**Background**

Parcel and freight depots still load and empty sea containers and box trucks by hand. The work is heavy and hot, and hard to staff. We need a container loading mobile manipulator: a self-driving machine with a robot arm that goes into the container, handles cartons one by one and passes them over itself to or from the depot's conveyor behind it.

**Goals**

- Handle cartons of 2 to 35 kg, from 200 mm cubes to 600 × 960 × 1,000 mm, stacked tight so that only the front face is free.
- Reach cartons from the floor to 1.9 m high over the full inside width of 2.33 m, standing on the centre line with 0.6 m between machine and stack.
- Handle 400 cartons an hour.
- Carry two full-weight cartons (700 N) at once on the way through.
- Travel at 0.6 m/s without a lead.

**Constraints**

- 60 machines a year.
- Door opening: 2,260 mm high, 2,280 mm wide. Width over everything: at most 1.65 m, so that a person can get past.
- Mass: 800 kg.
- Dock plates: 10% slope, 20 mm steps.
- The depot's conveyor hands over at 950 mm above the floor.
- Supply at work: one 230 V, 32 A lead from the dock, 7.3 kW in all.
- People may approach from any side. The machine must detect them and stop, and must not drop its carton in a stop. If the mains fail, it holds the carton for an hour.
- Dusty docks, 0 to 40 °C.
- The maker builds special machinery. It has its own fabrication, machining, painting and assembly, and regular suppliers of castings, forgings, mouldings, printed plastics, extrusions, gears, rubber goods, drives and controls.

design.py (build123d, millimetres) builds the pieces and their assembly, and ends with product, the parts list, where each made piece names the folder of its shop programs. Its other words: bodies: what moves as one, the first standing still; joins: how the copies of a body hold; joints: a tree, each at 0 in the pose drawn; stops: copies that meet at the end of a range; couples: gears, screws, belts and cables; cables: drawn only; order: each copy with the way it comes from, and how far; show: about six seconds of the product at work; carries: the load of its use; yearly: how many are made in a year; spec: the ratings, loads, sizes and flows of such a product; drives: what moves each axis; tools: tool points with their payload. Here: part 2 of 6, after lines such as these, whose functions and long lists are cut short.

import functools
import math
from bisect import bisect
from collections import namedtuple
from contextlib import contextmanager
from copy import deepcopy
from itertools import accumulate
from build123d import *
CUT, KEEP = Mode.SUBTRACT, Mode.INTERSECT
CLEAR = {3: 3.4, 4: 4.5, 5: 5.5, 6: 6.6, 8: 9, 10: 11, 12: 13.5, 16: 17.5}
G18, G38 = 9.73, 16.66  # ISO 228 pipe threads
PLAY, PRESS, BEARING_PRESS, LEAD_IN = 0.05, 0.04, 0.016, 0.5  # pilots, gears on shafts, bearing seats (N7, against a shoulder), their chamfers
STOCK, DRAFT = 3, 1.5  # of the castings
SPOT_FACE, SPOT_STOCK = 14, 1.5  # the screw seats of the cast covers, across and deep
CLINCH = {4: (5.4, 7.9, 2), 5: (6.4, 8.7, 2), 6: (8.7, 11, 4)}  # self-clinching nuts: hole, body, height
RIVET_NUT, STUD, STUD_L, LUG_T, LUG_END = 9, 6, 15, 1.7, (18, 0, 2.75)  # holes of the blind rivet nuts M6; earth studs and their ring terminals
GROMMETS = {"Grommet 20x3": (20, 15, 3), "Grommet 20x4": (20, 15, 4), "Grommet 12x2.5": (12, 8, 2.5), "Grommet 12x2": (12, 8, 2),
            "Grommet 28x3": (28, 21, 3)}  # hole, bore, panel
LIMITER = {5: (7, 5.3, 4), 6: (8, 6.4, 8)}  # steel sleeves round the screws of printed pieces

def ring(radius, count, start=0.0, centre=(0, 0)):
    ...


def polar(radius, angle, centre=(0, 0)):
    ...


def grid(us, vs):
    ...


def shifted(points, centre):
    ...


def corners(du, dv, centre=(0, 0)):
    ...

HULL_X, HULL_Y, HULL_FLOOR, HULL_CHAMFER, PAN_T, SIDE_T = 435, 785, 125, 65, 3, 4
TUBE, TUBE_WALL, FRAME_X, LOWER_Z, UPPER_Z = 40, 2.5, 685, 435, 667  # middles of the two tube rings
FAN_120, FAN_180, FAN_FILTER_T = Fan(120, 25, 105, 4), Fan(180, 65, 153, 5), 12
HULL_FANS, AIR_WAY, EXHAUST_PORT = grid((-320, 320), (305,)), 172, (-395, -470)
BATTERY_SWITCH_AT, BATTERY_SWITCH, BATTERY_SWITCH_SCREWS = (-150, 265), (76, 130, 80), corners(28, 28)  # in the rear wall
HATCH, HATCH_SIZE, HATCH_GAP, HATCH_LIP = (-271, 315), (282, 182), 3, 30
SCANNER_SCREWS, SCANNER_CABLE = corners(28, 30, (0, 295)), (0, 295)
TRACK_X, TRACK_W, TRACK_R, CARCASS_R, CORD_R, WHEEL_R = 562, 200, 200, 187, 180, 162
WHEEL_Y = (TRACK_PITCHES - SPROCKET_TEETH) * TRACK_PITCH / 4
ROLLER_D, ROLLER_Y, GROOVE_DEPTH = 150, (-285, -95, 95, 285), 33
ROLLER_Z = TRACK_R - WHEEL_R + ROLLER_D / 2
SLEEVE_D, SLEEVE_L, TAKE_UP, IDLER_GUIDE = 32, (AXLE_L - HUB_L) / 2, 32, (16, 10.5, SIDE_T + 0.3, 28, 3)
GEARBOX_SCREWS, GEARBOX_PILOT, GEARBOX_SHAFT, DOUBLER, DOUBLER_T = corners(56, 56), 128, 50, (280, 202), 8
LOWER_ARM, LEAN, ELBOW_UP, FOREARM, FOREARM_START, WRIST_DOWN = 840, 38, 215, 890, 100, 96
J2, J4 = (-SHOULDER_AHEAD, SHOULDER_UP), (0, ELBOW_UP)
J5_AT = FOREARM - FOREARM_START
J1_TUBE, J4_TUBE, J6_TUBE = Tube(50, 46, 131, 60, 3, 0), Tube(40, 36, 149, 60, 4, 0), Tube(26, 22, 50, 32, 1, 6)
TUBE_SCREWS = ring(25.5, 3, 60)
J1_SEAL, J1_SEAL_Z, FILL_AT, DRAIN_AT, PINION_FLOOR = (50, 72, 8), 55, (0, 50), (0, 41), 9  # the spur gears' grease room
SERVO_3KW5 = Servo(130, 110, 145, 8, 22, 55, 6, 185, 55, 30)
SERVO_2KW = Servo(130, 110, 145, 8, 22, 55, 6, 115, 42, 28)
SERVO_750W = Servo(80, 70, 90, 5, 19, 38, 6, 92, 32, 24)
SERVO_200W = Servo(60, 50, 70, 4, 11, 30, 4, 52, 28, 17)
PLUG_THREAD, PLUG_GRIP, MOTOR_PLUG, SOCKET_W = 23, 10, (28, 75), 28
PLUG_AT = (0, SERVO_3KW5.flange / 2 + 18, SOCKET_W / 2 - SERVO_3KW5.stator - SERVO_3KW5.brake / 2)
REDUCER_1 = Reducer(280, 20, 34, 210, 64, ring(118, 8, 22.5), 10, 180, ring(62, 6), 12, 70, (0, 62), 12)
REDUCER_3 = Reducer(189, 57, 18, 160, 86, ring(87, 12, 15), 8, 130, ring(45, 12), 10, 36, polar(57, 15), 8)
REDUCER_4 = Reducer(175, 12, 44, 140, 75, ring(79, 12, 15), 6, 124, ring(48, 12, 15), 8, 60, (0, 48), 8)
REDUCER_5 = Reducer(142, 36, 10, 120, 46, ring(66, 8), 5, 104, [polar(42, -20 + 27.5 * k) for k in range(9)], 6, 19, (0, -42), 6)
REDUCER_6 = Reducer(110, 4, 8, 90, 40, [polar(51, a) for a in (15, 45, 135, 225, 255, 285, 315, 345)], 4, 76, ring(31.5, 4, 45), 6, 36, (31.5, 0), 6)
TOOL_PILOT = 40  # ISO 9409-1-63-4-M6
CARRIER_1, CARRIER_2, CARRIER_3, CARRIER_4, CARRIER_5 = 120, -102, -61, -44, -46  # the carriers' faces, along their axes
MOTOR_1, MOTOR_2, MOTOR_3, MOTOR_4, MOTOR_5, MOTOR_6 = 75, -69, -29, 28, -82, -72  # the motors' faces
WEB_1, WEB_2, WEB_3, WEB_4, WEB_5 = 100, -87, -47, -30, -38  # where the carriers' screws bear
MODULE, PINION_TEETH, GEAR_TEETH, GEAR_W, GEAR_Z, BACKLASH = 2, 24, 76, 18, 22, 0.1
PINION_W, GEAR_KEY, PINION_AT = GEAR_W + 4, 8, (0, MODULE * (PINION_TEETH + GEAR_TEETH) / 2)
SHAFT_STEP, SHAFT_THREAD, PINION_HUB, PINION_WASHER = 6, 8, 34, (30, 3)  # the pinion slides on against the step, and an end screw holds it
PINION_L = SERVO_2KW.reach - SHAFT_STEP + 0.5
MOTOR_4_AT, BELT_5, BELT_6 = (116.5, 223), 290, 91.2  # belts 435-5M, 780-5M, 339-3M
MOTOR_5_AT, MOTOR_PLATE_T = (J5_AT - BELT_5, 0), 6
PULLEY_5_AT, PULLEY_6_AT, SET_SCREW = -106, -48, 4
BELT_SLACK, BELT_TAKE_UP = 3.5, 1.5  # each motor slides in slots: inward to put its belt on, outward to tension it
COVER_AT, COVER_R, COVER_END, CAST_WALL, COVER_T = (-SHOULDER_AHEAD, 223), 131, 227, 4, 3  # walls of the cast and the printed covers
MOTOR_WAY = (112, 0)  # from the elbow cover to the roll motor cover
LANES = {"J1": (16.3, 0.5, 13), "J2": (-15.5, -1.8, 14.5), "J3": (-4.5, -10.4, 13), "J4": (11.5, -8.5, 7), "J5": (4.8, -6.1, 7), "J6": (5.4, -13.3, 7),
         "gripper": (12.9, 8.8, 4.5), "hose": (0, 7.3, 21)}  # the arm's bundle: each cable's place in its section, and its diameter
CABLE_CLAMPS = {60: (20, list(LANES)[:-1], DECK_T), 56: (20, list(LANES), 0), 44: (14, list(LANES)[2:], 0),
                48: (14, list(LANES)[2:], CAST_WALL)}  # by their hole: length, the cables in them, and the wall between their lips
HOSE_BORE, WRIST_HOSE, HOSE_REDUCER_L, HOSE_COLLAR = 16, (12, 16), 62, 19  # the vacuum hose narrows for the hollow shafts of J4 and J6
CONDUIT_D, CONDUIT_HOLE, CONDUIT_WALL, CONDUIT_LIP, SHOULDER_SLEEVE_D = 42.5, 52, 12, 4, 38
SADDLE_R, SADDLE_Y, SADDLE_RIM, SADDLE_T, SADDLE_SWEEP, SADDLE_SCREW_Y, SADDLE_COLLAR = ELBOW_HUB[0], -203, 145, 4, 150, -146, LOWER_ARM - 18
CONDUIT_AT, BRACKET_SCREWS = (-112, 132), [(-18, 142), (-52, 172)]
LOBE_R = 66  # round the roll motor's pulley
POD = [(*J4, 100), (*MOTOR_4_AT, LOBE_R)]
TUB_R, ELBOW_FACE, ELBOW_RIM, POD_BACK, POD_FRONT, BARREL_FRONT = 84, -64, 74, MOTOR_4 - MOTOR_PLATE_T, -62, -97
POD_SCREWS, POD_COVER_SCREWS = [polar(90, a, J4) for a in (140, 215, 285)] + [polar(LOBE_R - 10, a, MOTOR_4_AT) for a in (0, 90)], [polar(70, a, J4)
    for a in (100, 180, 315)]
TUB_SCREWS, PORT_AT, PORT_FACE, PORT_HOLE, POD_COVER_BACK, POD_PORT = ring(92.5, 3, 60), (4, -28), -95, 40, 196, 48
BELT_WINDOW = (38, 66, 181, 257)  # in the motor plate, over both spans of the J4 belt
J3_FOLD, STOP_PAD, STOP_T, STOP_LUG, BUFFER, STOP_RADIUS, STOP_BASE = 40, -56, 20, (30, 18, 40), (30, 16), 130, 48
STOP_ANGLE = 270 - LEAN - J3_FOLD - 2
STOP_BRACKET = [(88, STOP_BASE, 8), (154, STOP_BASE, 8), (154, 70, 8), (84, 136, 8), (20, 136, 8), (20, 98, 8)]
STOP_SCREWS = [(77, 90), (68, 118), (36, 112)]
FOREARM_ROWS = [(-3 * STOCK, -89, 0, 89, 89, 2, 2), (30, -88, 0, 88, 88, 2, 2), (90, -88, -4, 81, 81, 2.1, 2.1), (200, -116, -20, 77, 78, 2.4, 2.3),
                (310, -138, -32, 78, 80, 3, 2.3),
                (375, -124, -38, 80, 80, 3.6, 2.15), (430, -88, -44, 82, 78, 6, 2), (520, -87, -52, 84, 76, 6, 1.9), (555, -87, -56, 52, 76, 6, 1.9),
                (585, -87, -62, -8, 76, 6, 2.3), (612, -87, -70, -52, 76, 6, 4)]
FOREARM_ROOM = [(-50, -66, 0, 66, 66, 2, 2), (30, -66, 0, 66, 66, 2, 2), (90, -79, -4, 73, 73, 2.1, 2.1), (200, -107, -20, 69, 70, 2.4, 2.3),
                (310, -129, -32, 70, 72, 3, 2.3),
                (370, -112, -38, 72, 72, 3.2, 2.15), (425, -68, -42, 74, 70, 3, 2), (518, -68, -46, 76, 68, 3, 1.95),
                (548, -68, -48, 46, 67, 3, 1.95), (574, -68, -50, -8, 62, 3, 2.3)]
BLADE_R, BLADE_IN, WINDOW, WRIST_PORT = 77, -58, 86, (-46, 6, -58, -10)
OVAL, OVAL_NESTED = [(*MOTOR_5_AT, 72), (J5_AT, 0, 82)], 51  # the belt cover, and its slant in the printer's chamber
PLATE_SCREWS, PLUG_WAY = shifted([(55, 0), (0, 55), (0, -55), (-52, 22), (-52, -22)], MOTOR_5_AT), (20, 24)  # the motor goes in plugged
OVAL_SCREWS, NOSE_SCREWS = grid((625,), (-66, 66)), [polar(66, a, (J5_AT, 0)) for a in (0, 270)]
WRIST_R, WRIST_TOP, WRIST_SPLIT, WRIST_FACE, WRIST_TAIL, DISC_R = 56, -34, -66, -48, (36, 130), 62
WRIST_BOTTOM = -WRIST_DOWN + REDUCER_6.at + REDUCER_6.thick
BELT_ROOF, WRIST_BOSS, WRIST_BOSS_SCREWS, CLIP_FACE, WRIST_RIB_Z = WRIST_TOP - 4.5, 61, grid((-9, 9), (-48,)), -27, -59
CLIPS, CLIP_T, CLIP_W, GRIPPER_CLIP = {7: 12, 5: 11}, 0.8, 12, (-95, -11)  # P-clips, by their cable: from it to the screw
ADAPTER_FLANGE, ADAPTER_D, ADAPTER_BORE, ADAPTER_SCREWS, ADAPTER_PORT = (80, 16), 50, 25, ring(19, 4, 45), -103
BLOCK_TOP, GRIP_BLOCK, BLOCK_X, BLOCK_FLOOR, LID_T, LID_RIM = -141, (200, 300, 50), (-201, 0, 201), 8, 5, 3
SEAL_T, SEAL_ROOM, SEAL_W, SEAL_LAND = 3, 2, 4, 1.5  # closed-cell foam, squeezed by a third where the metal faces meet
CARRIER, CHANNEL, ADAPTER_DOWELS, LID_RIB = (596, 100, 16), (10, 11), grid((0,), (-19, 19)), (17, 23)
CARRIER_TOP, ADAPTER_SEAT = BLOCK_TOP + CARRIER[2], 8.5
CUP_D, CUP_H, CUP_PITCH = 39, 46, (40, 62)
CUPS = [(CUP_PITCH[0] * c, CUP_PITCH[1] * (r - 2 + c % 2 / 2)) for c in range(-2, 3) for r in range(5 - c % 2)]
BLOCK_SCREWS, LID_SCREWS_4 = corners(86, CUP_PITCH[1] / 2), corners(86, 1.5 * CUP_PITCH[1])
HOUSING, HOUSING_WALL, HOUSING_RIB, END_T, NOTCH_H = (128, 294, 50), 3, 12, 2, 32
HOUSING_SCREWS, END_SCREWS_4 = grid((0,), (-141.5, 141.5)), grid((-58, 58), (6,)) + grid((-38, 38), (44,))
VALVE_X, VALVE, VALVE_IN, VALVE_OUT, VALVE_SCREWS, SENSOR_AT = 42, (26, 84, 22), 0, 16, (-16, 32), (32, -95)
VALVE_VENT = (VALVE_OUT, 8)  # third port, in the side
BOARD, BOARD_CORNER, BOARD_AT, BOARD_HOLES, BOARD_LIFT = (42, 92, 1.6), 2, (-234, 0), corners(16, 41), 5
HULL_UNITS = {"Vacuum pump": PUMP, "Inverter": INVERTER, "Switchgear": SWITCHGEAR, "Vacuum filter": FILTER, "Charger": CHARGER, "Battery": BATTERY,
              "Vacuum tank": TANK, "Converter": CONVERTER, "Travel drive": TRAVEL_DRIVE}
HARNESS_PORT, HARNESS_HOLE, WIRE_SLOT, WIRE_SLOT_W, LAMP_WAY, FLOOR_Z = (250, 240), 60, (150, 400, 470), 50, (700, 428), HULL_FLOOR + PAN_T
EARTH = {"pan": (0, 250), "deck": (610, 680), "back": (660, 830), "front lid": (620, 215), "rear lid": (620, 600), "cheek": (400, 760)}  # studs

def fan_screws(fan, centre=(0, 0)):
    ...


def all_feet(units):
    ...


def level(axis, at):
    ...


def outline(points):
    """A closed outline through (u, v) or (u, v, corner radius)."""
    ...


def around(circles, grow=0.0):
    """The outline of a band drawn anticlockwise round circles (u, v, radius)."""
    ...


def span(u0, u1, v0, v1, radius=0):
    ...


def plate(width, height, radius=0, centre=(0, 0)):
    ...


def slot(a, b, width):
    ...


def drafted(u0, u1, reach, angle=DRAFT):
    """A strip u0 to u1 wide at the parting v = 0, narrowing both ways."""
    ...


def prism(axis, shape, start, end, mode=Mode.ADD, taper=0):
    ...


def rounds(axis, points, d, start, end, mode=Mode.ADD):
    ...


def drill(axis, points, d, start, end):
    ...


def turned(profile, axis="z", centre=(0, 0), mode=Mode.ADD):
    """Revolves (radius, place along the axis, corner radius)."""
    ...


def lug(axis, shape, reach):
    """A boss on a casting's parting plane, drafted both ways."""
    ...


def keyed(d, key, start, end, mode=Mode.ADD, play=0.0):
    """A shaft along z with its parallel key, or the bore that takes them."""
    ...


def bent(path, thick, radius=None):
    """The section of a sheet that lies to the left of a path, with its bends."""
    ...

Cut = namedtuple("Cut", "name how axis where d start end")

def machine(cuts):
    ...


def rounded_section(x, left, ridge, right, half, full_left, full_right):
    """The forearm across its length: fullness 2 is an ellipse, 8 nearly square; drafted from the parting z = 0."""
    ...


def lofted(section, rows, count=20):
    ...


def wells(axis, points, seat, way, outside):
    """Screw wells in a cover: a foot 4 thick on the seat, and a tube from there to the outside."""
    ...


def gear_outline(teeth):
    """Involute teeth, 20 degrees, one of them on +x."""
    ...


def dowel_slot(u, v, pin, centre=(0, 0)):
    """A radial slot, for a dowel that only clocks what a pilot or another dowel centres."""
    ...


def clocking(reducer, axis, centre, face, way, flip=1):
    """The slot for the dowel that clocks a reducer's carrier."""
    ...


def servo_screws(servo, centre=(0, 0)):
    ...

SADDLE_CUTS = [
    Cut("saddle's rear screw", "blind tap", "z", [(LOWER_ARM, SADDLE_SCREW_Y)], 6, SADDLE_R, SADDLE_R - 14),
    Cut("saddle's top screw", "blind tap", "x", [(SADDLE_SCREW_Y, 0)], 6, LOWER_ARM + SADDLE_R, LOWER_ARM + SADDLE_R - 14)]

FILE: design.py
def make_conduit_saddle():  # a band on the elbow hub, a round channel with a flared outer rim, and a collar for the conduit's clamp
    inner, outer, top = CONDUIT_D / 2 + 1, CONDUIT_D / 2 + 1 + SADDLE_T, SADDLE_R + SADDLE_T
    section = [(SADDLE_R, SADDLE_SCREW_Y + 10), (SADDLE_R, SADDLE_Y + outer), (SADDLE_R - outer, SADDLE_Y + outer, outer - 1),
               (SADDLE_R - outer, SADDLE_Y - outer, outer - 1), (top, SADDLE_Y - outer, 20), (SADDLE_RIM, SADDLE_Y - outer - 6, 1.5),
               (SADDLE_RIM, SADDLE_Y - inner - 6, 1.5), (top, SADDLE_Y - inner, 24), (SADDLE_R - inner, SADDLE_Y - inner, inner - 1),
               (SADDLE_R - inner, SADDLE_Y + inner, inner - 1), (top, SADDLE_Y + inner, 3), (top, SADDLE_SCREW_Y + 10, 2)]
    end, collar, lip = polar(200, 90 - SADDLE_SWEEP, (LOWER_ARM, 0)), [(SADDLE_Y, SADDLE_R)], SADDLE_COLLAR + CONDUIT_WALL
    with BuildPart() as saddle:
        turned(section, "y", (LOWER_ARM, 0))
        prism("y", [(SADDLE_COLLAR, 200), (SADDLE_COLLAR, 0), (LOWER_ARM, 0), end, (LOWER_ARM + 200, end[1]), (LOWER_ARM + 200, 200)], -300, 0, KEEP)
        rounds("x", collar, CONDUIT_HOLE + 13, SADDLE_COLLAR, LOWER_ARM + 4)
        drill("x", collar, CONDUIT_HOLE, SADDLE_COLLAR, lip)
        drill("x", collar, CONDUIT_HOLE + 5, lip, lip + CONDUIT_LIP + 0.5)
        drill("x", collar, 2 * inner + 2, lip, LOWER_ARM + 4)
        for screw in SADDLE_CUTS:
            rounds(screw.axis, screw.where, 16, screw.start + 1, screw.start + LIMITER[6][2])
            drill(screw.axis, screw.where, LIMITER[6][0] + 0.2, screw.start - 1, screw.start + LIMITER[6][2])
    return saddle.part


@functools.cache
def elbow_outer():
    with BuildPart() as tub:
        prism("x", around([(0, 0, 102), (0, 112, 15), (-92, 112, 12), (-78, -68, 26)]), -70, 90)
        prism("z", drafted(ELBOW_FACE + 3, ELBOW_RIM + 2 * STOCK, 120), -120, 200, KEEP)
    with BuildPart() as boss:
        rounds("x", [(0, 0)], 170, -80, -50)
        prism("z", drafted(ELBOW_FACE - 2 * STOCK, 0, 120), -120, 120, KEEP)
    with BuildPart() as elbow:
        add([tub.part, boss.part])
        for reach in (POD_FRONT, POD_BACK + STOCK):
            prism("y", around(POD), 0, reach, taper=DRAFT)
        for reach in (-88, POD_BACK - 3):
            prism("y", span(-56, 70, 90, 170, 8), 0, reach, taper=DRAFT)
        turned([(0, -20), (99, -20), (96.5, BARREL_FRONT, 3), (0, BARREL_FRONT)], "y", J4)
        prism("y", plate(78, 72, 8, PORT_AT), -106, PORT_FACE - 2, CUT, taper=12)  # recess of the accessory port
        for left, right in ((-60, -48), (52, 72)):  # the feet that it stands on
            lug("y", span(left, right, -108, -94, 3), 26)
    return elbow.part


@functools.cache
def elbow_cores():
    with BuildPart() as tub:
        prism("x", around([(0, 0, TUB_R), (-70, 82, 16)]), MOTOR_3 + STOCK, ELBOW_RIM + 70)
    with BuildPart() as pod:
        prism("y", around(POD, -16), WEB_4 + STOCK, POD_BACK + 50)
        rounds("y", [J4], 62, WEB_4 + STOCK, CARRIER_4 - 2 * STOCK)
        rounds("y", [J4], REDUCER_4.flange, CARRIER_4 - 2 * STOCK, BARREL_FRONT - 40)
    return tub.part, pod.part


def on_elbow(point):
    """A point of the stop bracket, in the elbow's side."""
    return polar(point[1], STOP_ANGLE - 90, polar(point[0], STOP_ANGLE))


STOP_SEAT = Face(outline([(*on_elbow(p), p[2]) for p in STOP_BRACKET[::-1]]).outer_wire().offset_2d(2))
ELBOW_CUTS = [
    Cut("elbow face", "pocket", "x", [(0, 0)], 176, ELBOW_FACE - 7, ELBOW_FACE),
    Cut("J3 carrier seat", "bore", "x", [(0, 0)], REDUCER_3.carrier + PLAY, ELBOW_FACE, CARRIER_3),
    Cut("J3 input way", "pocket", "x", [(0, 0)], 46, CARRIER_3, WEB_3 + 1),
    Cut("J3 carrier screws", "drill", "x", REDUCER_3.taps, CLEAR[10], CARRIER_3, WEB_3),
    clocking(REDUCER_3, "x", (0, 0), CARRIER_3, 1, -1),
    Cut("stop seat", "pocket", "x", STOP_SEAT, None, ELBOW_FACE + 2, STOP_PAD),
    Cut("stop screws", "blind tap", "x", [on_elbow(p) for p in STOP_SCREWS], 10, STOP_PAD, STOP_PAD + 22),
    Cut("J3 motor screw ways", "flat drill", "x", servo_screws(SERVO_2KW), CLEAR[8], ELBOW_FACE, MOTOR_3 - 19),
    Cut("J3 motor screws", "tap", "x", servo_screws(SERVO_2KW), 8, MOTOR_3 - 19, MOTOR_3 + STOCK),
    Cut("cover rim", "pocket", "x", span(-120, 120, -120, 110, 12), None, ELBOW_RIM + 7, ELBOW_RIM),
    Cut("J3 motor face", "pocket", "x", [(0, 0)], 2 * TUB_R - 2, MOTOR_3 + 4, MOTOR_3),
    Cut("J3 motor pilot", "bore", "x", [(0, 0)], SERVO_2KW.pilot + PLAY, MOTOR_3, WEB_3),
    Cut("cover screws", "blind tap", "x", TUB_SCREWS, 5, ELBOW_RIM, ELBOW_RIM - 13),
    Cut("J4 reducer room", "pocket", "y", [J4], REDUCER_4.flange + 6, BARREL_FRONT - 1, CARRIER_4 - 3),
    Cut("J4 carrier seat", "bore", "y", [J4], REDUCER_4.carrier + PLAY, CARRIER_4 - 3, CARRIER_4),
    Cut("J4 input way", "pocket", "y", [J4], 68, CARRIER_4, WEB_4 + 4),
    Cut("port face", "pocket", "y", [PORT_AT], 54, PORT_FACE - 4, PORT_FACE),
    Cut("J4 carrier screws", "drill", "y", shifted(REDUCER_4.taps, J4), CLEAR[8], CARRIER_4, WEB_4),
    clocking(REDUCER_4, "y", J4, CARRIER_4, 1),
    Cut("holding holes", "drill", "y", ring(72, 4, 45, J4), CLEAR[6], CARRIER_4 - 3, WEB_4 + STOCK),
    Cut("accessory port", "pocket", "y", [PORT_AT], PORT_HOLE, PORT_FACE, -70),
    Cut("motor plate face", "pocket", "y", around(POD, 2), None, POD_BACK + 4, POD_BACK),
    Cut("J4 screw seat", "pocket", "y", [J4], 116, WEB_4 + 4, WEB_4),
    Cut("motor plate screws", "blind tap", "y", POD_SCREWS, 5, POD_BACK, POD_BACK - 13)]


def make_elbow_housing():
    with BuildPart() as elbow:
        add(elbow_outer())
        add(elbow_cores(), mode=CUT)
        machine(ELBOW_CUTS)
    return elbow.part


BELT_4 = Vector(*MOTOR_4_AT) - Vector(*J4)
BELT_4_ANGLE = math.degrees(math.atan2(BELT_4.Y, BELT_4.X))


def take_up_slot(screw, angle):
    """In a plate that tensions its belt by sliding toward the angle."""
    return slot(polar(-BELT_TAKE_UP, angle, screw), polar(BELT_SLACK, angle, screw), 6)


def make_elbow_motor_plate():
    with BuildPart() as motor_plate:
        prism("y", around(POD, -0.5), POD_BACK, MOTOR_4)
        drill("y", [J4], J4_TUBE.outside + 0.3, POD_BACK, MOTOR_4)
        drill("y", shifted(TUBE_SCREWS, J4), 4, POD_BACK, MOTOR_4)
        drill("y", [MOTOR_4_AT], SERVO_750W.pilot + 1, POD_BACK, MOTOR_4)
        prism("y", span(*BELT_WINDOW, 8), POD_BACK, MOTOR_4, CUT)
        for screw in POD_SCREWS:
            prism("y", take_up_slot(screw, BELT_4_ANGLE), POD_BACK, MOTOR_4, CUT)
        drill("y", servo_screws(SERVO_750W, MOTOR_4_AT) + POD_COVER_SCREWS, 5, POD_BACK, MOTOR_4)
    return motor_plate.part


def make_stop_bracket():
    with BuildPart() as bracket:
        prism("z", STOP_BRACKET, 0, STOP_T)
        drill("z", STOP_SCREWS, CLEAR[10], 0, STOP_T)
    return bracket.part


STOP_LUG_CUTS = [Cut("buffer stud", "tap", "y", [(0, STOP_LUG[2] / 2)], 8, 0, STOP_LUG[1])]


def make_stop_lug():
    with BuildPart() as block:
        prism("z", span(-STOP_LUG[0] / 2, STOP_LUG[0] / 2, 0, STOP_LUG[1]), 0, STOP_LUG[2])
        machine(STOP_LUG_CUTS)
    return block.part


def elbow_cover_body(wall):
    with BuildPart() as body:
        prism("x", [(-101 + wall, 108 - wall, 20), (-101 + wall, -101 + wall, 100 - wall), (101 - wall, -101 + wall, 100 - wall),
                    (101 - wall, 108 - wall, 20)], ELBOW_RIM - wall, 260)
        prism("y", [(60, -110), (88, -110), (104, -92 + wall, 20), (146 - wall, -90 + wall, 12), (182 - wall, -5, 120), (232 - wall, 120), (60, 120)],
              -110, 110, KEEP)
    return body.part


def make_elbow_cover():
    outside = elbow_cover_body(0)
    with BuildPart() as cover:
        add(outside)
        add(elbow_cover_body(COVER_T), mode=CUT)
        wells("x", TUB_SCREWS, ELBOW_RIM, 1, outside)
        drill("z", [MOTOR_WAY], 36, 100, 110)  # cable way
    return cover.part


def pod_cover_body(wall):
    shape = around([(-35, 157, 45), (226, 126, 14), (205, 188, 33), (180, 222, 32), (*MOTOR_4_AT, LOBE_R - 1), (*J4, 100)], 1.5 - wall)
    with BuildPart() as body:
        prism("y", shape, POD_FRONT + 8 + wall, POD_COVER_BACK - wall, taper=1)
        chamfer(body.faces().sort_by(Axis.Y)[-1].edges(), 9 - wall)
        prism("y", around(POD, 1.5 + wall), POD_FRONT, MOTOR_4 + wall, CUT)
        prism("y", span(-120, 84 + wall, 80, 340), POD_FRONT, MOTOR_4 + wall, CUT)
        prism("y", span(0, 260, 250 - wall, 340), POD_FRONT, MOTOR_4 + wall, CUT)
    return body.part


TAB_SEAT, BRACKET_SEAT = MOTOR_4 + CAST_WALL - SPOT_STOCK, POD_COVER_BACK - CAST_WALL + SPOT_STOCK
ROLL_COVER_CUTS = [
    Cut("driver ways", "drill", "y", POD_COVER_SCREWS, SPOT_FACE + 1, POD_COVER_BACK, POD_COVER_BACK - CAST_WALL - 2),
    Cut("seats on the feet", "flat drill", "y", POD_COVER_SCREWS, SPOT_FACE, TAB_SEAT + SPOT_STOCK, TAB_SEAT),
    Cut("seats of the bracket's screws", "flat drill", "y", BRACKET_SCREWS, SPOT_FACE, BRACKET_SEAT - SPOT_STOCK, BRACKET_SEAT),
    Cut("conduit bracket's screws", "drill", "y", BRACKET_SCREWS, CLEAR[5], POD_COVER_BACK, POD_COVER_BACK - CAST_WALL - 1),
    Cut("feet", "drill", "y", POD_COVER_SCREWS, CLEAR[5], MOTOR_4, MOTOR_4 + CAST_WALL + 1)]


def roll_cover_casting():
    with BuildPart() as tabs:
        for screw in POD_COVER_SCREWS:
            prism("y", slot(screw, tuple(Vector(screw) * 1.6 - Vector(J4) * 0.6)[:2], 20), MOTOR_4, MOTOR_4 + CAST_WALL)
        add(pod_cover_body(0), mode=KEEP)
    with BuildPart() as cover:
        add(pod_cover_body(0))
        add(pod_cover_body(CAST_WALL), mode=CUT)
        prism("y", around(POD, -CAST_WALL - 0.5), MOTOR_4 - 1, MOTOR_4 + CAST_WALL + 1, CUT)
        add(tabs.part)
        drill("y", [J4], POD_PORT, POD_COVER_BACK - CAST_WALL, POD_COVER_BACK)  # cable ways
        drill("z", [MOTOR_WAY], 36, 108, 122)
    return cover.part


def make_roll_motor_cover():
    with BuildPart() as cover:
        add(roll_cover_casting())
        machine(ROLL_COVER_CUTS)
    return cover.part


def make_conduit_bracket():
    back = POD_COVER_BACK + CONDUIT_WALL
    with BuildPart() as bracket:
        prism("y", around([(*CONDUIT_AT, CONDUIT_HOLE / 2 + 7), *((*screw, 11) for screw in BRACKET_SCREWS)]), POD_COVER_BACK, back)
        drill("y", [CONDUIT_AT], CONDUIT_HOLE, POD_COVER_BACK, back)
        drill("y", BRACKET_SCREWS, 5, POD_COVER_BACK, back)
    return bracket.part


@functools.cache
def forearm_outer():
    with BuildPart() as blade:
        prism("y", around([(585, 0, 72), (J5_AT, 0, BLADE_R)]), -95, -50)
        prism("x", drafted(MOTOR_5 - 2 * STOCK, BLADE_IN + 1, 90, 1), 560, 900, KEEP)
    with BuildPart() as forearm:
        add(lofted(rounded_section, FOREARM_ROWS, 26))
        add(blade.part)
        prism("y", drafted(-2 * STOCK, 900, 100), -200, 200, KEEP)
    return forearm.part


@functools.cache
def forearm_core():
    with BuildPart() as core:
        add(lofted(rounded_section, FOREARM_ROOM, 26))
        prism("y", plate(WINDOW, WINDOW, 8, MOTOR_5_AT), -130, -50)
        prism("y", plate(2 * PLUG_WAY[0], PLUG_WAY[1], 6, (MOTOR_5_AT[0] - WINDOW / 2, 0)), -130, -50)
        prism("x", span(*WRIST_PORT, 17), 530, 660)
    return core.part


FOREARM_CUTS = [
    Cut("flange face", "face", "x", plate(184, 184, 40), None, -2 * STOCK - 1, 0),
    Cut("J4 reducer pilot", "bore", "x", [(0, 0)], REDUCER_4.body + PLAY, 0, REDUCER_4.length - REDUCER_4.at - REDUCER_4.thick + 1),
    Cut("J4 reducer screws", "blind tap", "x", REDUCER_4.bolts, 6, 0, 14),
    Cut("belt face", "pocket", "y", span(424, J5_AT + 95, -95, 95, 12), None, MOTOR_5 - 12, MOTOR_5),
    Cut("J5 reducer pilot", "bore", "y", [(J5_AT, 0)], REDUCER_5.body + PLAY, MOTOR_5, BLADE_IN + 2),
    Cut("J5 reducer screws", "blind tap", "y", shifted(REDUCER_5.bolts, (J5_AT, 0)), 5, MOTOR_5, MOTOR_5 + 13),
    Cut("cover screws", "blind tap", "y", OVAL_SCREWS, 5, MOTOR_5, MOTOR_5 + 13),
    Cut("motor plate screws", "blind tap", "y", PLATE_SCREWS, 5, MOTOR_5, MOTOR_5 + 9)]


def make_forearm():
    with BuildPart() as forearm:
        add(forearm_outer())
        add(forearm_core(), mode=CUT)
        machine(FOREARM_CUTS)
    return forearm.part


def make_wrist_motor_plate():
    with BuildPart() as motor_plate:
        rounds("z", [(0, 0)], 132, 0, MOTOR_PLATE_T)
        drill("z", [(0, 0)], SERVO_750W.pilot + 0.3, 0, MOTOR_PLATE_T)
        drill("z", servo_screws(SERVO_750W), 5, 0, MOTOR_PLATE_T)
        for along_arm, up in PLATE_SCREWS:
            prism("z", take_up_slot((up, MOTOR_5_AT[0] - along_arm), 90), 0, MOTOR_PLATE_T, CUT)
    return motor_plate.part


def oval_body(wall):
    rows = [(MOTOR_5 + wall, 0), (-99 + wall / 2, 0), (-114 + wall, 15), (-125 + wall, 38)]
    return Solid.make_loft([level("y", y) * around(OVAL, -wall - inset).outer_wire() for y, inset in rows], ruled=True)


def make_wrist_cover():
    outside = oval_body(0)
    with BuildPart() as skirt:
        prism("y", around(OVAL) - around(OVAL, -COVER_T), MOTOR_5, BLADE_IN - 2)
        prism("z", [(J5_AT - 70, MOTOR_5), (J5_AT + 90, MOTOR_5), (J5_AT + 90, BLADE_IN), (J5_AT - 30, BLADE_IN)], -90, 90, KEEP)
    with BuildPart() as shell:
        add(outside)
        rounds("y", [(J5_AT + OVAL[1][2] - 4, 0)], 16, MOTOR_5, MOTOR_5 - 20)  # boss on its nose
        add(oval_body(COVER_T), mode=CUT)
        add(skirt.part)
        wells("y", OVAL_SCREWS, MOTOR_5, -1, outside)
        wells("y", NOSE_SCREWS, MOTOR_5 - REDUCER_5.thick, -1, outside)
    with BuildPart() as cover:
        add(shell.part, rotation=(0, OVAL_NESTED, 0))
    return cover.part


def wrist_outline(grow=0.0):
    half, tail = WRIST_TAIL
    return around([(0, 0, WRIST_R), (half - 12, tail - 12, 12), (12 - half, tail - 12, 12)], grow)


@functools.cache
def wrist_casting():
    with BuildPart() as case:
        prism("z", wrist_outline(), -80, -26)
        prism("x", [(v, u) for u, v in drafted(WRIST_SPLIT - 2 * STOCK, WRIST_TOP, 140, 1)], -60, 60, KEEP)
    with BuildPart() as wrist:
        add(case.part)
        turned([(0, -60), (DISC_R, -60), (DISC_R, -38, 3), (22, -25, 12), (0, -23)], "x")
        prism("z", drafted(WRIST_FACE - STOCK - 2, 80, 130), -100, 100, KEEP)
        for reach in (-34, 34):
            prism("y", [(-45, -50), (-15, -50), (-15, -36), (-25, -24, 10), (-28, -5), (-45, -5)], 0, reach, taper=8)  # gusset
        prism("y", span(CARRIER_5, 10, WRIST_RIB_Z, WRIST_TOP - 2.5, 2), 0, -WRIST_R - 0.5, taper=DRAFT)  # rib from the disc to the barrel's front
        lug("y", span(40, WRIST_BOSS + STOCK, -59, -38, 4), 20)  # boss for accessories
    return wrist.part


WRIST_CUTS = [
    Cut("carrier face", "face", "x", span(-66, 66, -76, 66, 10), None, WRIST_FACE - 7, WRIST_FACE),
    Cut("J5 carrier seat", "bore", "x", [(0, 0)], REDUCER_5.carrier + PLAY, WRIST_FACE, CARRIER_5),
    Cut("J5 carrier screws", "drill", "x", REDUCER_5.taps, CLEAR[6], CARRIER_5, WEB_5),
    clocking(REDUCER_5, "x", (0, 0), CARRIER_5, 1),
    Cut("screw seats", "flat drill", "x", REDUCER_5.taps, 11, -20, WEB_5),
    Cut("clip face", "pocket", "x", [(0, 0)], 46, CLIP_FACE + 5, CLIP_FACE),
    Cut("clip screw", "blind tap", "x", [(0, 0)], 5, CLIP_FACE, CLIP_FACE - 11),
    Cut("boss face", "face", "x", span(-22, 22, -61, -36), None, WRIST_BOSS + STOCK + 1, WRIST_BOSS),
    Cut("boss screws", "blind tap", "x", WRIST_BOSS_SCREWS, 4, WRIST_BOSS, WRIST_BOSS - 8),
    Cut("joint face", "face", "z", span(-60, 60, -60, WRIST_TAIL[1] + 3, 10), None, WRIST_SPLIT - 7, WRIST_SPLIT),
    Cut("J6 reducer pilot", "bore", "z", [(0, 0)], REDUCER_6.body + PLAY, WRIST_SPLIT, REDUCER_6.length - WRIST_DOWN + 0.5),
    Cut("room for the motor's nuts", "pocket", "z", plate(62, 70, 6, (0, BELT_6 - 1)), None, WRIST_SPLIT, WRIST_SPLIT + 5),
    Cut("belt room", "pocket", "z", around([(0, 0, 33), (0, BELT_6, 26)]), None, WRIST_SPLIT, BELT_ROOF),
    Cut("seat of the cable tube", "bore", "z", [(0, 0)], J6_TUBE.outside, BELT_ROOF, WRIST_TOP + 3),
    Cut("J6 reducer screws", "blind tap", "z", REDUCER_6.bolts, 4, WRIST_SPLIT, WRIST_SPLIT + 11)]


def make_wrist_housing():
    with BuildPart() as wrist:
        add(wrist_casting())
        machine(WRIST_CUTS)
    return wrist.part


def motor_6_slot(at, width):
    return slot((at[0], at[1] - BELT_SLACK), (at[0], at[1] + BELT_TAKE_UP), width)


WRIST_PLATE_CUTS = [
    Cut("motor face", "pocket", "z", span(-60, 60, BELT_6 - 35, 156, 8), None, WRIST_BOTTOM, MOTOR_6),
    Cut("J6 reducer pilot", "bore", "z", [(0, 0)], REDUCER_6.body + PLAY, WRIST_BOTTOM, WRIST_SPLIT + 0.5),
    Cut("J6 motor guide", "pocket", "z", motor_6_slot((0, BELT_6), SERVO_200W.pilot + 0.2), None, MOTOR_6, WRIST_SPLIT + 0.5),
    Cut("J6 reducer screws", "drill", "z", REDUCER_6.bolts, CLEAR[4], WRIST_BOTTOM, WRIST_SPLIT),
    *(Cut("take-up slot", "pocket", "z", motor_6_slot(p, 4.6), None, WRIST_SPLIT, MOTOR_6 - 0.5) for p in servo_screws(SERVO_200W, (0, BELT_6)))]


def wrist_plate_blank():
    with BuildPart() as blank:
        prism("z", wrist_outline(-0.5) & outline(span(WRIST_FACE - 2, 60, -60, 140)), WRIST_BOTTOM, WRIST_SPLIT)
    return blank.part


def make_wrist_plate():
    with BuildPart() as wrist_plate:
        add(wrist_plate_blank())
        machine(WRIST_PLATE_CUTS)
    return wrist_plate.part


# Arm: gears, motors, reducers and belts
def make_turret_pinion():
    with BuildPart() as pinion:
        prism("z", gear_outline(PINION_TEETH), 0, PINION_W)
        rounds("z", [(0, 0)], PINION_HUB, PINION_W - PINION_L, 0)
        keyed(SERVO_2KW.shaft + 0.02, SERVO_2KW.key, PINION_W - PINION_L, PINION_W, CUT, PLAY)
    return pinion.part


def make_pinion_washer():
    return make_sleeve(PINION_WASHER[0], CLEAR[SHAFT_THREAD], PINION_WASHER[1])


def make_turret_gear():
    with BuildPart() as gear:
        prism("z", gear_outline(GEAR_TEETH), 0, GEAR_W)
        keyed(REDUCER_1.input - PRESS, GEAR_KEY, 0, GEAR_W, CUT, PLAY)
    return gear.part


def make_servo_stator(servo):
    with BuildPart() as stator:
        prism("z", plate(servo.flange, servo.flange, servo.flange / 5.5), -servo.screw * 1.5, 0)
        prism("z", plate(servo.flange - 2, servo.flange - 2, 4), -servo.stator, -servo.screw * 1.5)
        drill("z", ring(servo.circle / 2 + servo.flange / 10, 4, 45), servo.flange / 5 + 2 * servo.screw, -servo.stator, -servo.screw * 1.5)
        rounds("z", [(0, 0)], servo.pilot, 0, servo.flange / 26)
        drill("z", servo_screws(servo), CLEAR[servo.screw], -servo.screw * 1.5, 0)
        drill("z", [(0, 0)], servo.flange * 0.55 + 1, -servo.stator * 0.9, -servo.stator * 0.18)
        drill("z", [(0, 0)], servo.shaft + 3 + PLAY, -servo.stator, 6)
    return stator.part


def make_servo_rotor(servo):
    with BuildPart() as rotor:
        rounds("z", [(0, 0)], servo.shaft + 3, -servo.stator - servo.brake - servo.encoder / 3, SHAFT_STEP)
        rounds("z", [(0, 0)], servo.flange * 0.55, -servo.stator * 0.9 + 0.5, -servo.stator * 0.18 - 0.5)
        keyed(servo.shaft, servo.key, SHAFT_STEP, servo.reach)
        if servo is SERVO_2KW:
            drill("z", [(0, 0)], SHAFT_THREAD, servo.reach - 20, servo.reach)
    return rotor.part


def make_servo_brake(servo):
    with BuildPart() as brake:
        rounds("z", [(0, 0)], servo.flange * 0.86, -servo.stator - servo.brake, -servo.stator)
        drill("z", [(0, 0)], servo.shaft + 4, -servo.stator - servo.brake, -servo.stator)
        if servo is SERVO_3KW5:  # one socket for power, brake and encoder
            prism("z", span(-SOCKET_W / 2, SOCKET_W / 2, servo.flange * 0.4, PLUG_AT[1] + SOCKET_W / 2, 5), PLUG_AT[2] - SOCKET_W, PLUG_AT[2])
            rounds("z", [PLUG_AT[:2]], PLUG_THREAD, PLUG_AT[2], PLUG_AT[2] + PLUG_GRIP)
        else:
            rounds("y", [(0, -servo.stator - servo.brake / 2)], servo.brake / 2, servo.flange * 0.4, servo.flange / 2)
    return brake.part


def make_motor_plug():
    radius, length = MOTOR_PLUG[0] / 2, MOTOR_PLUG[1]
    with BuildPart() as plug:
        turned([(PLUG_THREAD / 2, 0), (radius, 0, 0.5), (radius, 22), (radius - 1.5, 22), (radius - 1.5, length - 16), (radius - 0.5, length - 16),
                (radius - 0.5, length, 4), (0, length), (0, PLUG_GRIP + 1), (PLUG_THREAD / 2, PLUG_GRIP + 1)])
    return plug.part


def make_servo_encoder(servo):
    top = -servo.stator - servo.brake
    with BuildPart() as encoder:
        turned([(servo.shaft / 2 + 2, top), (servo.flange * 0.32, top), (servo.flange * 0.3, top - servo.encoder, 4), (0, top - servo.encoder),
                (0, top - servo.encoder / 2), (servo.shaft / 2 + 2, top - servo.encoder / 2)])
    return encoder.part

def make_reducer_case(reducer):
    inner, start = reducer.carrier / 2 + PLAY, min(5, reducer.at)
    with BuildPart() as case:
        turned([(inner, start), (reducer.body / 2, start), (reducer.body / 2, reducer.length), (inner, reducer.length)])
        turned([(inner, reducer.at), (reducer.flange / 2, reducer.at, 1), (reducer.flange / 2, reducer.at + reducer.thick, 1),
                (inner, reducer.at + reducer.thick)])
        turned(span(reducer.input / 2 + PLAY, inner, reducer.length - 2.9, reducer.length))
        drill("z", reducer.bolts, CLEAR[reducer.screw], reducer.at, reducer.at + reducer.thick)
        if reducer is REDUCER_1:
            drill("z", reducer.bolts, 18, reducer.at, reducer.at + 14)
    return case.part


def tap_depth(reducer):
    return 2 * reducer.tap + 1


def make_reducer_carrier(reducer):
    with BuildPart() as carrier:
        turned([(reducer.input / 2 + PLAY, 0), (reducer.carrier / 2 - 0.5, 0), (reducer.carrier / 2, 0.5), (reducer.carrier / 2, reducer.length - 3),
                (reducer.input / 2 + PLAY, reducer.length - 3)])
        drill("z", reducer.taps, reducer.tap, 0, tap_depth(reducer))
        drill("z", [(0, 0)], reducer.input + 6 + 2 * PLAY, reducer.length - 14 - PLAY, reducer.length - 8 + PLAY)
        drill("z", [reducer.dowel], reducer.pin, 0, reducer.pin + 3)
        if reducer is REDUCER_6:
            drill("z", [(0, 0)], TOOL_PILOT + PLAY, 0, 6)
    return carrier.part


def input_bearing(reducer):
    rounds("z", [(0, 0)], reducer.input + 6, reducer.length - 14, reducer.length - 8)


def make_reducer_sleeve(reducer, motor_face):
    """The input gear of a solid cycloidal reducer, which takes the motor's keyed shaft."""
    with BuildPart() as sleeve:
        rounds("z", [(0, 0)], reducer.input, motor_face + 10, reducer.length - 1)
        input_bearing(reducer)
        keyed(SERVO_2KW.shaft + 0.02, SERVO_2KW.key, motor_face + 10, motor_face + SERVO_2KW.reach + 2, CUT, PLAY)
    return sleeve.part


def make_reducer_shaft(reducer, key, bore, inside, outside):
    """An input shaft, with a keyed end for its gear or pulley."""
    with BuildPart() as shaft:
        rounds("z", [(0, 0)], reducer.input, min(*inside, *outside), max(*inside, *outside))
        input_bearing(reducer)
        keyed(reducer.input, key, *outside)
        if bore:
            drill("z", [(0, 0)], bore, -100, 100)
    return shaft.part


def pitch_radius(pulley):
    return pulley.pitch * pulley.teeth / (2 * math.pi)


def set_screw_way(pulley):
    return pulley.bore / 2 - 0.5, round(pitch_radius(pulley), 1)


def make_pulley(pulley):
    radius, half = pitch_radius(pulley) - 0.115 * pulley.pitch, pulley.belt / 2 + 1
    with BuildPart() as wheel:
        rounds("z", [(0, 0)], 2 * radius, -half, half)
        drill("z", ring(radius - 0.1 * pulley.pitch, pulley.teeth), 0.62 * pulley.pitch, -half, half)
        for way in (1, -1):
            rounds("z", [(0, 0)], 2 * radius + pulley.pitch + 1, way * half, way * (half + 1.5))
        keyed(pulley.bore + 0.02, pulley.key, -half - 1.5, half + 1.5, CUT, PLAY)
        drill("y", [(0, 0)], SET_SCREW, *set_screw_way(pulley))
    return wheel.part


def make_timing_belt(first, second, distance):
    circles, land = [(0, 0, pitch_radius(first)), (distance, 0, pitch_radius(second))], 0.115 * first.pitch
    slant = math.degrees(math.acos((circles[0][2] - circles[1][2]) / distance))
    teeth = [polar(s, way * (slant - 90), polar(circles[0][2] - land - 0.08 * first.pitch, way * slant)) for way in (1, -1)
             for s in range(4 * first.pitch, int(distance) - 4 * first.pitch, first.pitch)]
    with BuildPart() as belt:
        prism("z", around(circles, 2 * land) - around(circles, -land), -first.belt / 2, first.belt / 2)
        rounds("z", teeth, 0.56 * first.pitch, -first.belt / 2, first.belt / 2)
    return belt.part


def make_cable_clamp(hole):
    """A split rubber bush that grips each cable of the bundle where it passes a wall."""
    length, names, wall = CABLE_CLAMPS[hole]
    with BuildPart() as bush:
        turned(span(0, hole / 2 + 0.2, -length / 2, length / 2))
        chamfer(bush.edges().filter_by(GeomType.CIRCLE), 1)
        if wall:  # in a thin wall, it sits between two lips
            for way in (1, -1):
                rounds("z", [(0, 0)], hole + 4, way * wall / 2, way * (wall / 2 + 4))
        for name in names:
            *at, d = LANES[name]
            if hole == POD_PORT:  # separate holes, one of them tight round the hose reducer's collar
                drill("z", [tuple(at)], HOSE_COLLAR - 0.4 if name == "hose" else d, -length / 2, length / 2)
            else:
                prism("z", slot(at, (0, -2), d + 0.2), -length / 2, length / 2, CUT)
    return bush.part


def make_conduit_clamp():
    """A split rubber bush between two lips; a rib in its bore, which isn't drawn, locks in the conduit's corrugation."""
    half = CONDUIT_WALL / 2
    with BuildPart() as bush:
        turned(both_ends([(CONDUIT_HOLE / 2 + 0.2, half), (CONDUIT_HOLE / 2 + 2, half), (CONDUIT_HOLE / 2 + 1, half + CONDUIT_LIP),
                          (CONDUIT_D / 2 + 1, half + CONDUIT_LIP), (CONDUIT_D / 2, half)]))
    return bush.part


def make_hose_reducer():
    """Its collar is gripped by the roll motor cover's cable clamp, between the ends of the two hoses."""
    wide, narrow, half = HOSE_BORE / 2, WRIST_HOSE[0] / 2, HOSE_REDUCER_L / 2
    collar, grip = HOSE_COLLAR / 2, CABLE_CLAMPS[POD_PORT][0] / 2
    with BuildPart() as fitting:
        turned([(wide - 1.2, -half), (wide - 0.5, -half), (wide + 0.7, 7 - half), (wide, 7 - half), (wide, -grip), (collar, -grip, 0.5), (collar, grip, 0.5),
                (narrow, grip), (narrow, half - 6), (narrow + 0.7, half - 6), (narrow - 0.3, half), (narrow - 1, half), (narrow - 1, grip), (wide - 1.2, -grip)])
    return fitting.part


def tube_profile(tube):
    """From the mouth at its far end down the outside, and back up the bore; its shoulder lies on z = 0."""
    inner, outer, end, seat = tube.inside / 2, tube.outside / 2, -tube.thick - tube.spigot, (tube.outside + PRESS) / 2
    spigot = [(seat, -tube.thick), (seat, end + 0.5), (seat - 0.5, end)] if tube.spigot else []
    return [(outer - 0.8, tube.length), (outer, tube.length - 2), (outer, 0), (tube.flange / 2, 0), (tube.flange / 2, -tube.thick), *spigot,
            (inner + 1, end), (inner, end + 1), (inner, tube.length - 0.8), (inner + 0.8, tube.length)]


TUBE_CUTS = [Cut("flange screws", "drill", "z", TUBE_SCREWS, CLEAR[4], -J4_TUBE.thick, 0)]


def make_cable_tube(tube):
    with BuildPart() as liner:
        turned(tube_profile(tube))
        if tube is J4_TUBE:
            machine(TUBE_CUTS)
    return liner.part


def make_stop_buffer():
    radius, high = BUFFER[0] / 2, BUFFER[1]
    with BuildPart() as buffer:
        turned([(0, -14), (4, -14), (4, 0), (radius, 0), (radius - 1, high, 4), (0, high)])
    return buffer.part


def make_port_plug():
    with BuildPart() as plug:
        turned([(0, -10), (PORT_HOLE / 2 - 1, -10), (PORT_HOLE / 2 + 0.2, -8), (PORT_HOLE / 2 + 0.2, 0), (25, 0), (24, 14, 6), (0, 14)])
    return plug.part


def make_shaft_seal():
    bore, outside, width = J1_SEAL
    with BuildPart() as seal:
        turned([(bore / 2 + 2, 0), (outside / 2, 0, 0.5), (outside / 2, width), (outside / 2 - 2, width), (outside / 2 - 2, 2), (bore / 2 + 4, 2),
                (bore / 2 + 3, width - 1), (bore / 2 + 1, width - 1), (bore / 2 - 0.2, width - 2.5)])
    return seal.part


def make_o_ring(bore, cord):
    with BuildPart() as seal:
        Torus((bore + cord) / 2, cord / 2)
    return seal.part


def make_grease_nipple():  # DIN 71412 A, M6
    with BuildPart() as nipple:
        turned([(0, -5.5), (3, -5.5), (3, 3), (2.45, 4.4), (2.45, 5.8), (3.25, 6.8), (3.25, 7.9), (1.6, 10.5), (0, 10.5)])
        prism("z", ring(7 / math.sqrt(3), 6), 0, 3)
        drill("z", [(0, 0)], 2.5, -5.5, 3)
    return nipple.part


def make_drain_plug():  # DIN 908, G1/8
    with BuildPart() as plug:
        turned([(0, -8), (G18 / 2, -8), (G18 / 2, 0), (7, 0), (7, 3), (0, 3)])
        prism("z", ring(5 / math.sqrt(3), 6), -2, 3, CUT)
    return plug.part


def clip_rise(d):
    return d / 2 + 1.5 + CLIP_T


def make_cable_clip(d):
    """Its screw on the z axis; the cable runs along x, on the side of +y."""
    with BuildPart() as clip:
        rounds("x", [(CLIPS[d], clip_rise(d))], 2 * clip_rise(d), -CLIP_W / 2, CLIP_W / 2)
        prism("z", span(-CLIP_W / 2, CLIP_W / 2, -6, CLIPS[d] - 1), 0, 2 * CLIP_T)
        drill("x", [(CLIPS[d], clip_rise(d))], d, -CLIP_W / 2, CLIP_W / 2)
        drill("z", [(0, 0)], 5.3, 0, 2 * CLIP_T)
    return clip.part


# Gripper
ADAPTER_CUTS = [
    Cut("flange screws", "drill", "z", REDUCER_6.taps, CLEAR[6], 0, -ADAPTER_FLANGE[1]),
    clocking(REDUCER_6, "z", (0, 0), 0, -1),
    Cut("carrier screws", "blind tap", "z", ADAPTER_SCREWS, 6, CARRIER_TOP, CARRIER_TOP + 14),
    Cut("locating dowel", "blind ream", "z", ADAPTER_DOWELS[:1], 5, CARRIER_TOP, CARRIER_TOP + 7),
    Cut("clocking dowel", "pocket", "z", dowel_slot(*ADAPTER_DOWELS[1], 5), None, CARRIER_TOP, CARRIER_TOP + 7),
    Cut("cable port", "drill", "x", [(0, ADAPTER_PORT)], 16, -ADAPTER_D / 2, -ADAPTER_BORE / 2 + 4)]
ADAPTER = [(ADAPTER_BORE / 2, 5), (TOOL_PILOT / 2 - 0.5, 5), (TOOL_PILOT / 2, 4.5), (TOOL_PILOT / 2, 0), (ADAPTER_FLANGE[0] / 2 - 1, 0),
           (ADAPTER_FLANGE[0] / 2, -1),
           (ADAPTER_FLANGE[0] / 2, 1 - ADAPTER_FLANGE[1]), (ADAPTER_FLANGE[0] / 2 - 1, -ADAPTER_FLANGE[1]), (ADAPTER_D / 2, -ADAPTER_FLANGE[1]),
           (ADAPTER_D / 2, CARRIER_TOP + 0.5), (ADAPTER_D / 2 - 0.5, CARRIER_TOP), (ADAPTER_BORE / 2, CARRIER_TOP)]


def make_tool_adapter():
    with BuildPart() as adapter:
        turned(ADAPTER)
        machine(ADAPTER_CUTS)
    return adapter.part


def on_blocks(points):
    return [(x + u, v) for x in BLOCK_X for u, v in points]


CHANNEL_X = (BLOCK_X[0] + VALVE_X - 8, BLOCK_X[2] + VALVE_X + 8)


def carrier_seal(play=0.0):
    return span(CHANNEL_X[0] - 14 + play, CHANNEL_X[1] + 14 - play, VALVE_IN - 13 + play, VALVE_OUT + 10 - play, 9)


CARRIER_CUTS = [
    Cut("gasket recess", "pocket", "z", carrier_seal(), None, 0, SEAL_ROOM),
    Cut("vacuum channel", "pocket", "z", span(*CHANNEL_X, VALVE_IN - CHANNEL[0] / 2, VALVE_IN + CHANNEL[0] / 2, 4.5), None, SEAL_ROOM, CHANNEL[1]),
    Cut("adapter screw seats", "flat drill", "z", ADAPTER_SCREWS, 11, 0, ADAPTER_SEAT),
    Cut("adapter screws", "drill", "z", ADAPTER_SCREWS, CLEAR[6], ADAPTER_SEAT, CARRIER[2]),
    Cut("adapter dowels", "blind ream", "z", ADAPTER_DOWELS, 5, CARRIER[2], CARRIER[2] - 6),
    Cut("block screws", "drill", "z", on_blocks(BLOCK_SCREWS), CLEAR[6], CARRIER[2], 0),
    Cut("valve ports", "drill", "z", on_blocks([(VALVE_X, VALVE_IN)]), 11, CARRIER[2], SEAL_ROOM),
    Cut("zone ports", "drill", "z", on_blocks([(VALVE_X, VALVE_OUT)]), 11, CARRIER[2], 0),
    Cut("hose port", "blind tap", "z", [(0, 0)], G38, CARRIER[2], CARRIER[2] - 8.5),
    Cut("valve screws", "blind tap", "z", on_blocks(grid((VALVE_X,), VALVE_SCREWS)), 4, CARRIER[2], CARRIER[2] - 9),
    Cut("clip screw", "blind tap", "z", [GRIPPER_CLIP], 5, CARRIER[2], CARRIER[2] - 8),
    Cut("board screws", "tap", "z", shifted(BOARD_HOLES, BOARD_AT), 3, CARRIER[2], 0)]


def make_gripper_carrier():
    with BuildPart() as carrier:
        prism("z", plate(*CARRIER[:2]), 0, CARRIER[2])
        machine(CARRIER_CUTS)
    return carrier.part


def make_carrier_gasket():  # closes the channel
    with BuildPart() as gasket:
        prism("z", carrier_seal(0.3), 0, SEAL_T)
        drill("z", on_blocks([(VALVE_X, VALVE_OUT)]), 11, 0, SEAL_T)
    return gasket.part


def room_side():
    """The long side of a block's vacuum room, with a boss round each screw."""
    side = [(89, -138, 9)]
    for y in sorted(v for u, v in BLOCK_SCREWS + LID_SCREWS_4 if u > 0):
        side += [(89, y - 22, 9), (76, y - 7, 6), (76, y + 7, 6), (89, y + 22, 9)]
    return side + [(89, 138, 9)]


def turned_round(points):
    return [(-u, -v, r) for u, v, r in points]


END_BOSS = [(22, 138, 9), (8, 131, 6), (-8, 131, 6), (-22, 138, 9)]
RIGHT_ROOM = [(LID_RIB[1], -138, 9), *room_side(), (LID_RIB[1], 138, 9)]
LEFT_ROOM = [(LID_RIB[0], 131, 9), *END_BOSS[2:], *turned_round(room_side() + END_BOSS[:2]), (LID_RIB[0], -131, 9)]


def seal_ring(play=0.0):
    """Round both rooms, inside all screws."""
    edge = outline(room_side() + END_BOSS + turned_round(room_side() + END_BOSS)).outer_wire()
    return Face(edge.offset_2d(SEAL_LAND + SEAL_W - play)) - Face(edge.offset_2d(SEAL_LAND + play))


def lid_outline(play=0.0):
    return plate(GRIP_BLOCK[0] - 2 * LID_RIM - play, GRIP_BLOCK[1] - 2 * LID_RIM - play, 9)


LEDGE, ROOM_FLOOR = -LID_T, BLOCK_FLOOR - GRIP_BLOCK[2]
BLOCK_CUTS = [
    Cut("lid recess", "pocket", "z", lid_outline(), None, 0, LEDGE),
    Cut("left vacuum room", "pocket", "z", LEFT_ROOM, None, LEDGE, ROOM_FLOOR),
    Cut("right vacuum room", "pocket", "z", RIGHT_ROOM, None, LEDGE, ROOM_FLOOR),
    Cut("ways through the lid's rib", "pocket", "z", grid((sum(LID_RIB) / 2,), (-CUP_PITCH[1], CUP_PITCH[1])), 32, LEDGE, LEDGE - 25),
    Cut("seal groove", "groove", "z", seal_ring(), None, LEDGE, LEDGE - SEAL_ROOM),
    Cut("carrier screws", "blind tap", "z", BLOCK_SCREWS, 6, LEDGE, LEDGE - 17),
    Cut("lid and housing screws", "blind tap", "z", LID_SCREWS_4 + HOUSING_SCREWS, 5, LEDGE, LEDGE - 13),
    Cut("cup ports", "tap", "z", CUPS, G18, -GRIP_BLOCK[2], ROOM_FLOOR)]


def make_gripper_block():
    with BuildPart() as block:
        prism("z", plate(*GRIP_BLOCK[:2]), -GRIP_BLOCK[2], 0)
        machine(BLOCK_CUTS)
    return block.part


def make_block_gasket():
    with BuildPart() as gasket:
        prism("z", seal_ring(0.2), 0, SEAL_T)
    return gasket.part


def make_block_lid():
    with BuildPart() as lid:
        prism("z", lid_outline(0.6), -LID_T, 0)
        drill("z", BLOCK_SCREWS, CLEAR[6], -LID_T, 0)
        drill("z", LID_SCREWS_4 + HOUSING_SCREWS, CLEAR[5], -LID_T, 0)
        drill("z", [(VALVE_X, VALVE_OUT)], 11, -LID_T, 0)
        drill("z", [SENSOR_AT], 5, -LID_T, 0)
    return lid.part


def housing_section():
    """An extrusion with two channels, a rib between them, and bosses for the end caps' screws."""
    half, high, wall, rib = HOUSING[0] / 2, HOUSING[2], HOUSING_WALL, HOUSING_RIB / 2
    side = [(rib, 0), (rib, high - wall), (33, high - wall), (33, 39.5), (43, 39.5), (43, high - wall), (half - wall, high - wall), (half - wall, 11),
            (53.5, 11), (53.5, 0),
            (half, 0), (half, high - 2), (half - 2, high)]
    return side + [(-u, v) for u, v in side[::-1]]


HOUSING_CUTS = [
    Cut("carrier notch", "pocket", "z", plate(HOUSING[0] + 24, CARRIER[1] + 2, 10), None, 0, NOTCH_H),
    Cut("hold-down screws", "drill", "z", HOUSING_SCREWS, CLEAR[5], 0, HOUSING[2]),
    Cut("front cap screws", "blind tap", "y", END_SCREWS_4, 4, -HOUSING[1] / 2, 11 - HOUSING[1] / 2),
    Cut("rear cap screws", "blind tap", "y", END_SCREWS_4, 4, HOUSING[1] / 2, HOUSING[1] / 2 - 11)]
ADAPTER_WAY = [Cut("adapter way", "pocket", "z", [(0, 0)], ADAPTER_D + 3, HOUSING[2], NOTCH_H - 1)]


def make_valve_housing():
    with BuildPart() as housing:
        prism("y", housing_section(), -HOUSING[1] / 2, HOUSING[1] / 2)
        machine(HOUSING_CUTS)
    return housing.part


def make_middle_valve_housing():
    with BuildPart() as housing:
        add(make_valve_housing())
        machine(ADAPTER_WAY)
    return housing.part


def make_end_cap():
    half, high = HOUSING[0] / 2, HOUSING[2]
    side = [(half, 0), (half, 24), (half - 5, 28, 1), (half - 5, 40, 1), (half, 43), (half, high), (half - 8, high), (half - 11, high - 4, 1),
            (half - 16, high - 4, 1), (half - 19, high)]
    with BuildPart() as cap:
        prism("y", side + [(-p[0], *p[1:]) for p in side[::-1]], 0, END_T)
        for way in (1, -1):
            prism("y", slot((way * 17, 32), (way * 43, 32), 7), 0, END_T, CUT)  # vents
        drill("y", corners(10, 8, (0, 31)), 4.2, 0, END_T)
        drill("y", END_SCREWS_4, CLEAR[4], 0, END_T)
    return cap.part


def make_suction_cup():
    radius = CUP_D / 2
    folds = [(6.5, -5), (7, -11), (radius - 1.5, -18), (radius - 1.5, -20), (10, -25), (radius - 1, -32), (radius - 1, -34), (11, -38),
             (radius, -CUP_H)]
    with BuildPart() as cup:
        turned([(2, 7.5), (G18 / 2, 7.5), (G18 / 2, 0), (6.5, 0), *folds, *[(r - 2.5, z) for r, z in folds[:0:-1]], (2, -11)])
        prism("z", ring(8, 6), -5, 0)
        drill("z", [(0, 0)], 4, -11, 8)
    return cup.part


def make_zone_valve():
    with BuildPart() as valve:
        prism("z", plate(*VALVE[:2], 2), 0, VALVE[2] - 8)
        prism("z", span(-VALVE[0] / 2, VALVE[0] / 2, VALVE_SCREWS[0] + 6, VALVE_SCREWS[1] - 6, 2), 0, VALVE[2] - 1)
        drill("z", grid((0,), VALVE_SCREWS), CLEAR[4], 0, VALVE[2])
        drill("z", grid((0,), (VALVE_IN, VALVE_OUT)), 11, 0, 12)
        drill("y", [(0, 9)], 9, VALVE_OUT, VALVE_IN)
        drill("x", [VALVE_VENT], G18, VALVE[0] / 2, VALVE[0] / 2 - 6.5)  # down to the poppet, which without current shuts it off from the zone
    return valve.part


def make_valve_silencer():
    with BuildPart() as silencer:
        turned([(3, -5), (G18 / 2, -5), (G18 / 2, 0), (5.5, 0), (5.5, 5, 1.5), (0, 5), (0, 3), (3, 3)])
        prism("z", ring(12 / math.sqrt(3), 6), 0, 2.5)
        drill("z", [(0, 0)], 6, -5, 3)
    return silencer.part


def make_pressure_sensor():
    with BuildPart() as sensor:
        turned([(1, -4.5), (2.5, -4.5), (2.5, 0), (8, 0), (8, 22, 2), (0, 22), (0, 2), (1, 2)])
        prism("z", ring(9.8, 6), 2, 8)
    return sensor.part


def make_hose_nipple():
    with BuildPart() as nipple:
        turned([(5, -8), (G38 / 2, -8), (G38 / 2, 0), (6, 0), (6, 24), (6.7, 24), (5.7, 30), (5, 30)])
        prism("z", ring(19 / math.sqrt(3), 6), 0, 5)
        drill("z", [(0, 0)], 10, -8, 30)
    return nipple.part


def make_valve_board():
    with BuildPart() as board:
        prism("z", plate(*BOARD[:2], BOARD_CORNER), 0, BOARD[2])
        drill("z", BOARD_HOLES, 3.2, 0, BOARD[2])
    return board.part


# Hull and frame
def make_hull_pan():
    knee, toe = HULL_FLOOR + HULL_CHAMFER, HULL_Y - HULL_CHAMFER
    top, half = LOWER_Z - TUBE / 2 + 0.4, HULL_X - SIDE_T  # up to the tube's rounded corner
    with BuildPart() as hull:
        prism("x", bent([(-HULL_Y, top), (-HULL_Y, knee), (-toe, HULL_FLOOR), (toe, HULL_FLOOR), (HULL_Y, knee), (HULL_Y, top)], PAN_T, 4),
              -half, half)
        prism("y", plate(HATCH_SIZE[0] + 2 * HATCH_GAP, HATCH_SIZE[1] + 2 * HATCH_GAP, 3, HATCH), -HULL_Y, PAN_T - HULL_Y, CUT)
        for way in (1, -1):
            drill("y", SCANNER_SCREWS, CLEAR[5], way * HULL_Y, way * (HULL_Y - PAN_T))
            drill("y", [SCANNER_CABLE], 20, way * HULL_Y, way * (HULL_Y - PAN_T))
        drill("y", HULL_FANS, AIR_WAY, HULL_Y - PAN_T, HULL_Y)
        drill("y", [screw for at in HULL_FANS for screw in fan_screws(FAN_180, at)] + shifted(BATTERY_SWITCH_SCREWS, BATTERY_SWITCH_AT), CLEAR[5],
              HULL_Y - PAN_T, HULL_Y)
        drill("y", [BATTERY_SWITCH_AT], 22, HULL_Y - PAN_T, HULL_Y)
        drill("z", [EXHAUST_PORT], GROMMETS["Grommet 28x3"][0], HULL_FLOOR, FLOOR_Z)
        drill("z", all_feet(HULL_UNITS), CLINCH[6][0], HULL_FLOOR, FLOOR_Z)
        drill("z", [EARTH["pan"]], STUD, HULL_FLOOR, FLOOR_Z)
    return hull.part


def axle_holes(start, end, idler=CLEAR[10]):
    drill("x", grid(ROLLER_Y, (ROLLER_Z,)), CLEAR[10], start, end)
    prism("x", slot((-WHEEL_Y - TAKE_UP / 2, TRACK_R), (-WHEEL_Y + TAKE_UP, TRACK_R), idler), start, end, CUT)


def gearbox_holes(thick, play):
    drill("x", [(WHEEL_Y, TRACK_R)], GEARBOX_PILOT + play, 0, thick)
    drill("x", shifted(GEARBOX_SCREWS, (WHEEL_Y, TRACK_R)), CLEAR[10], 0, thick)
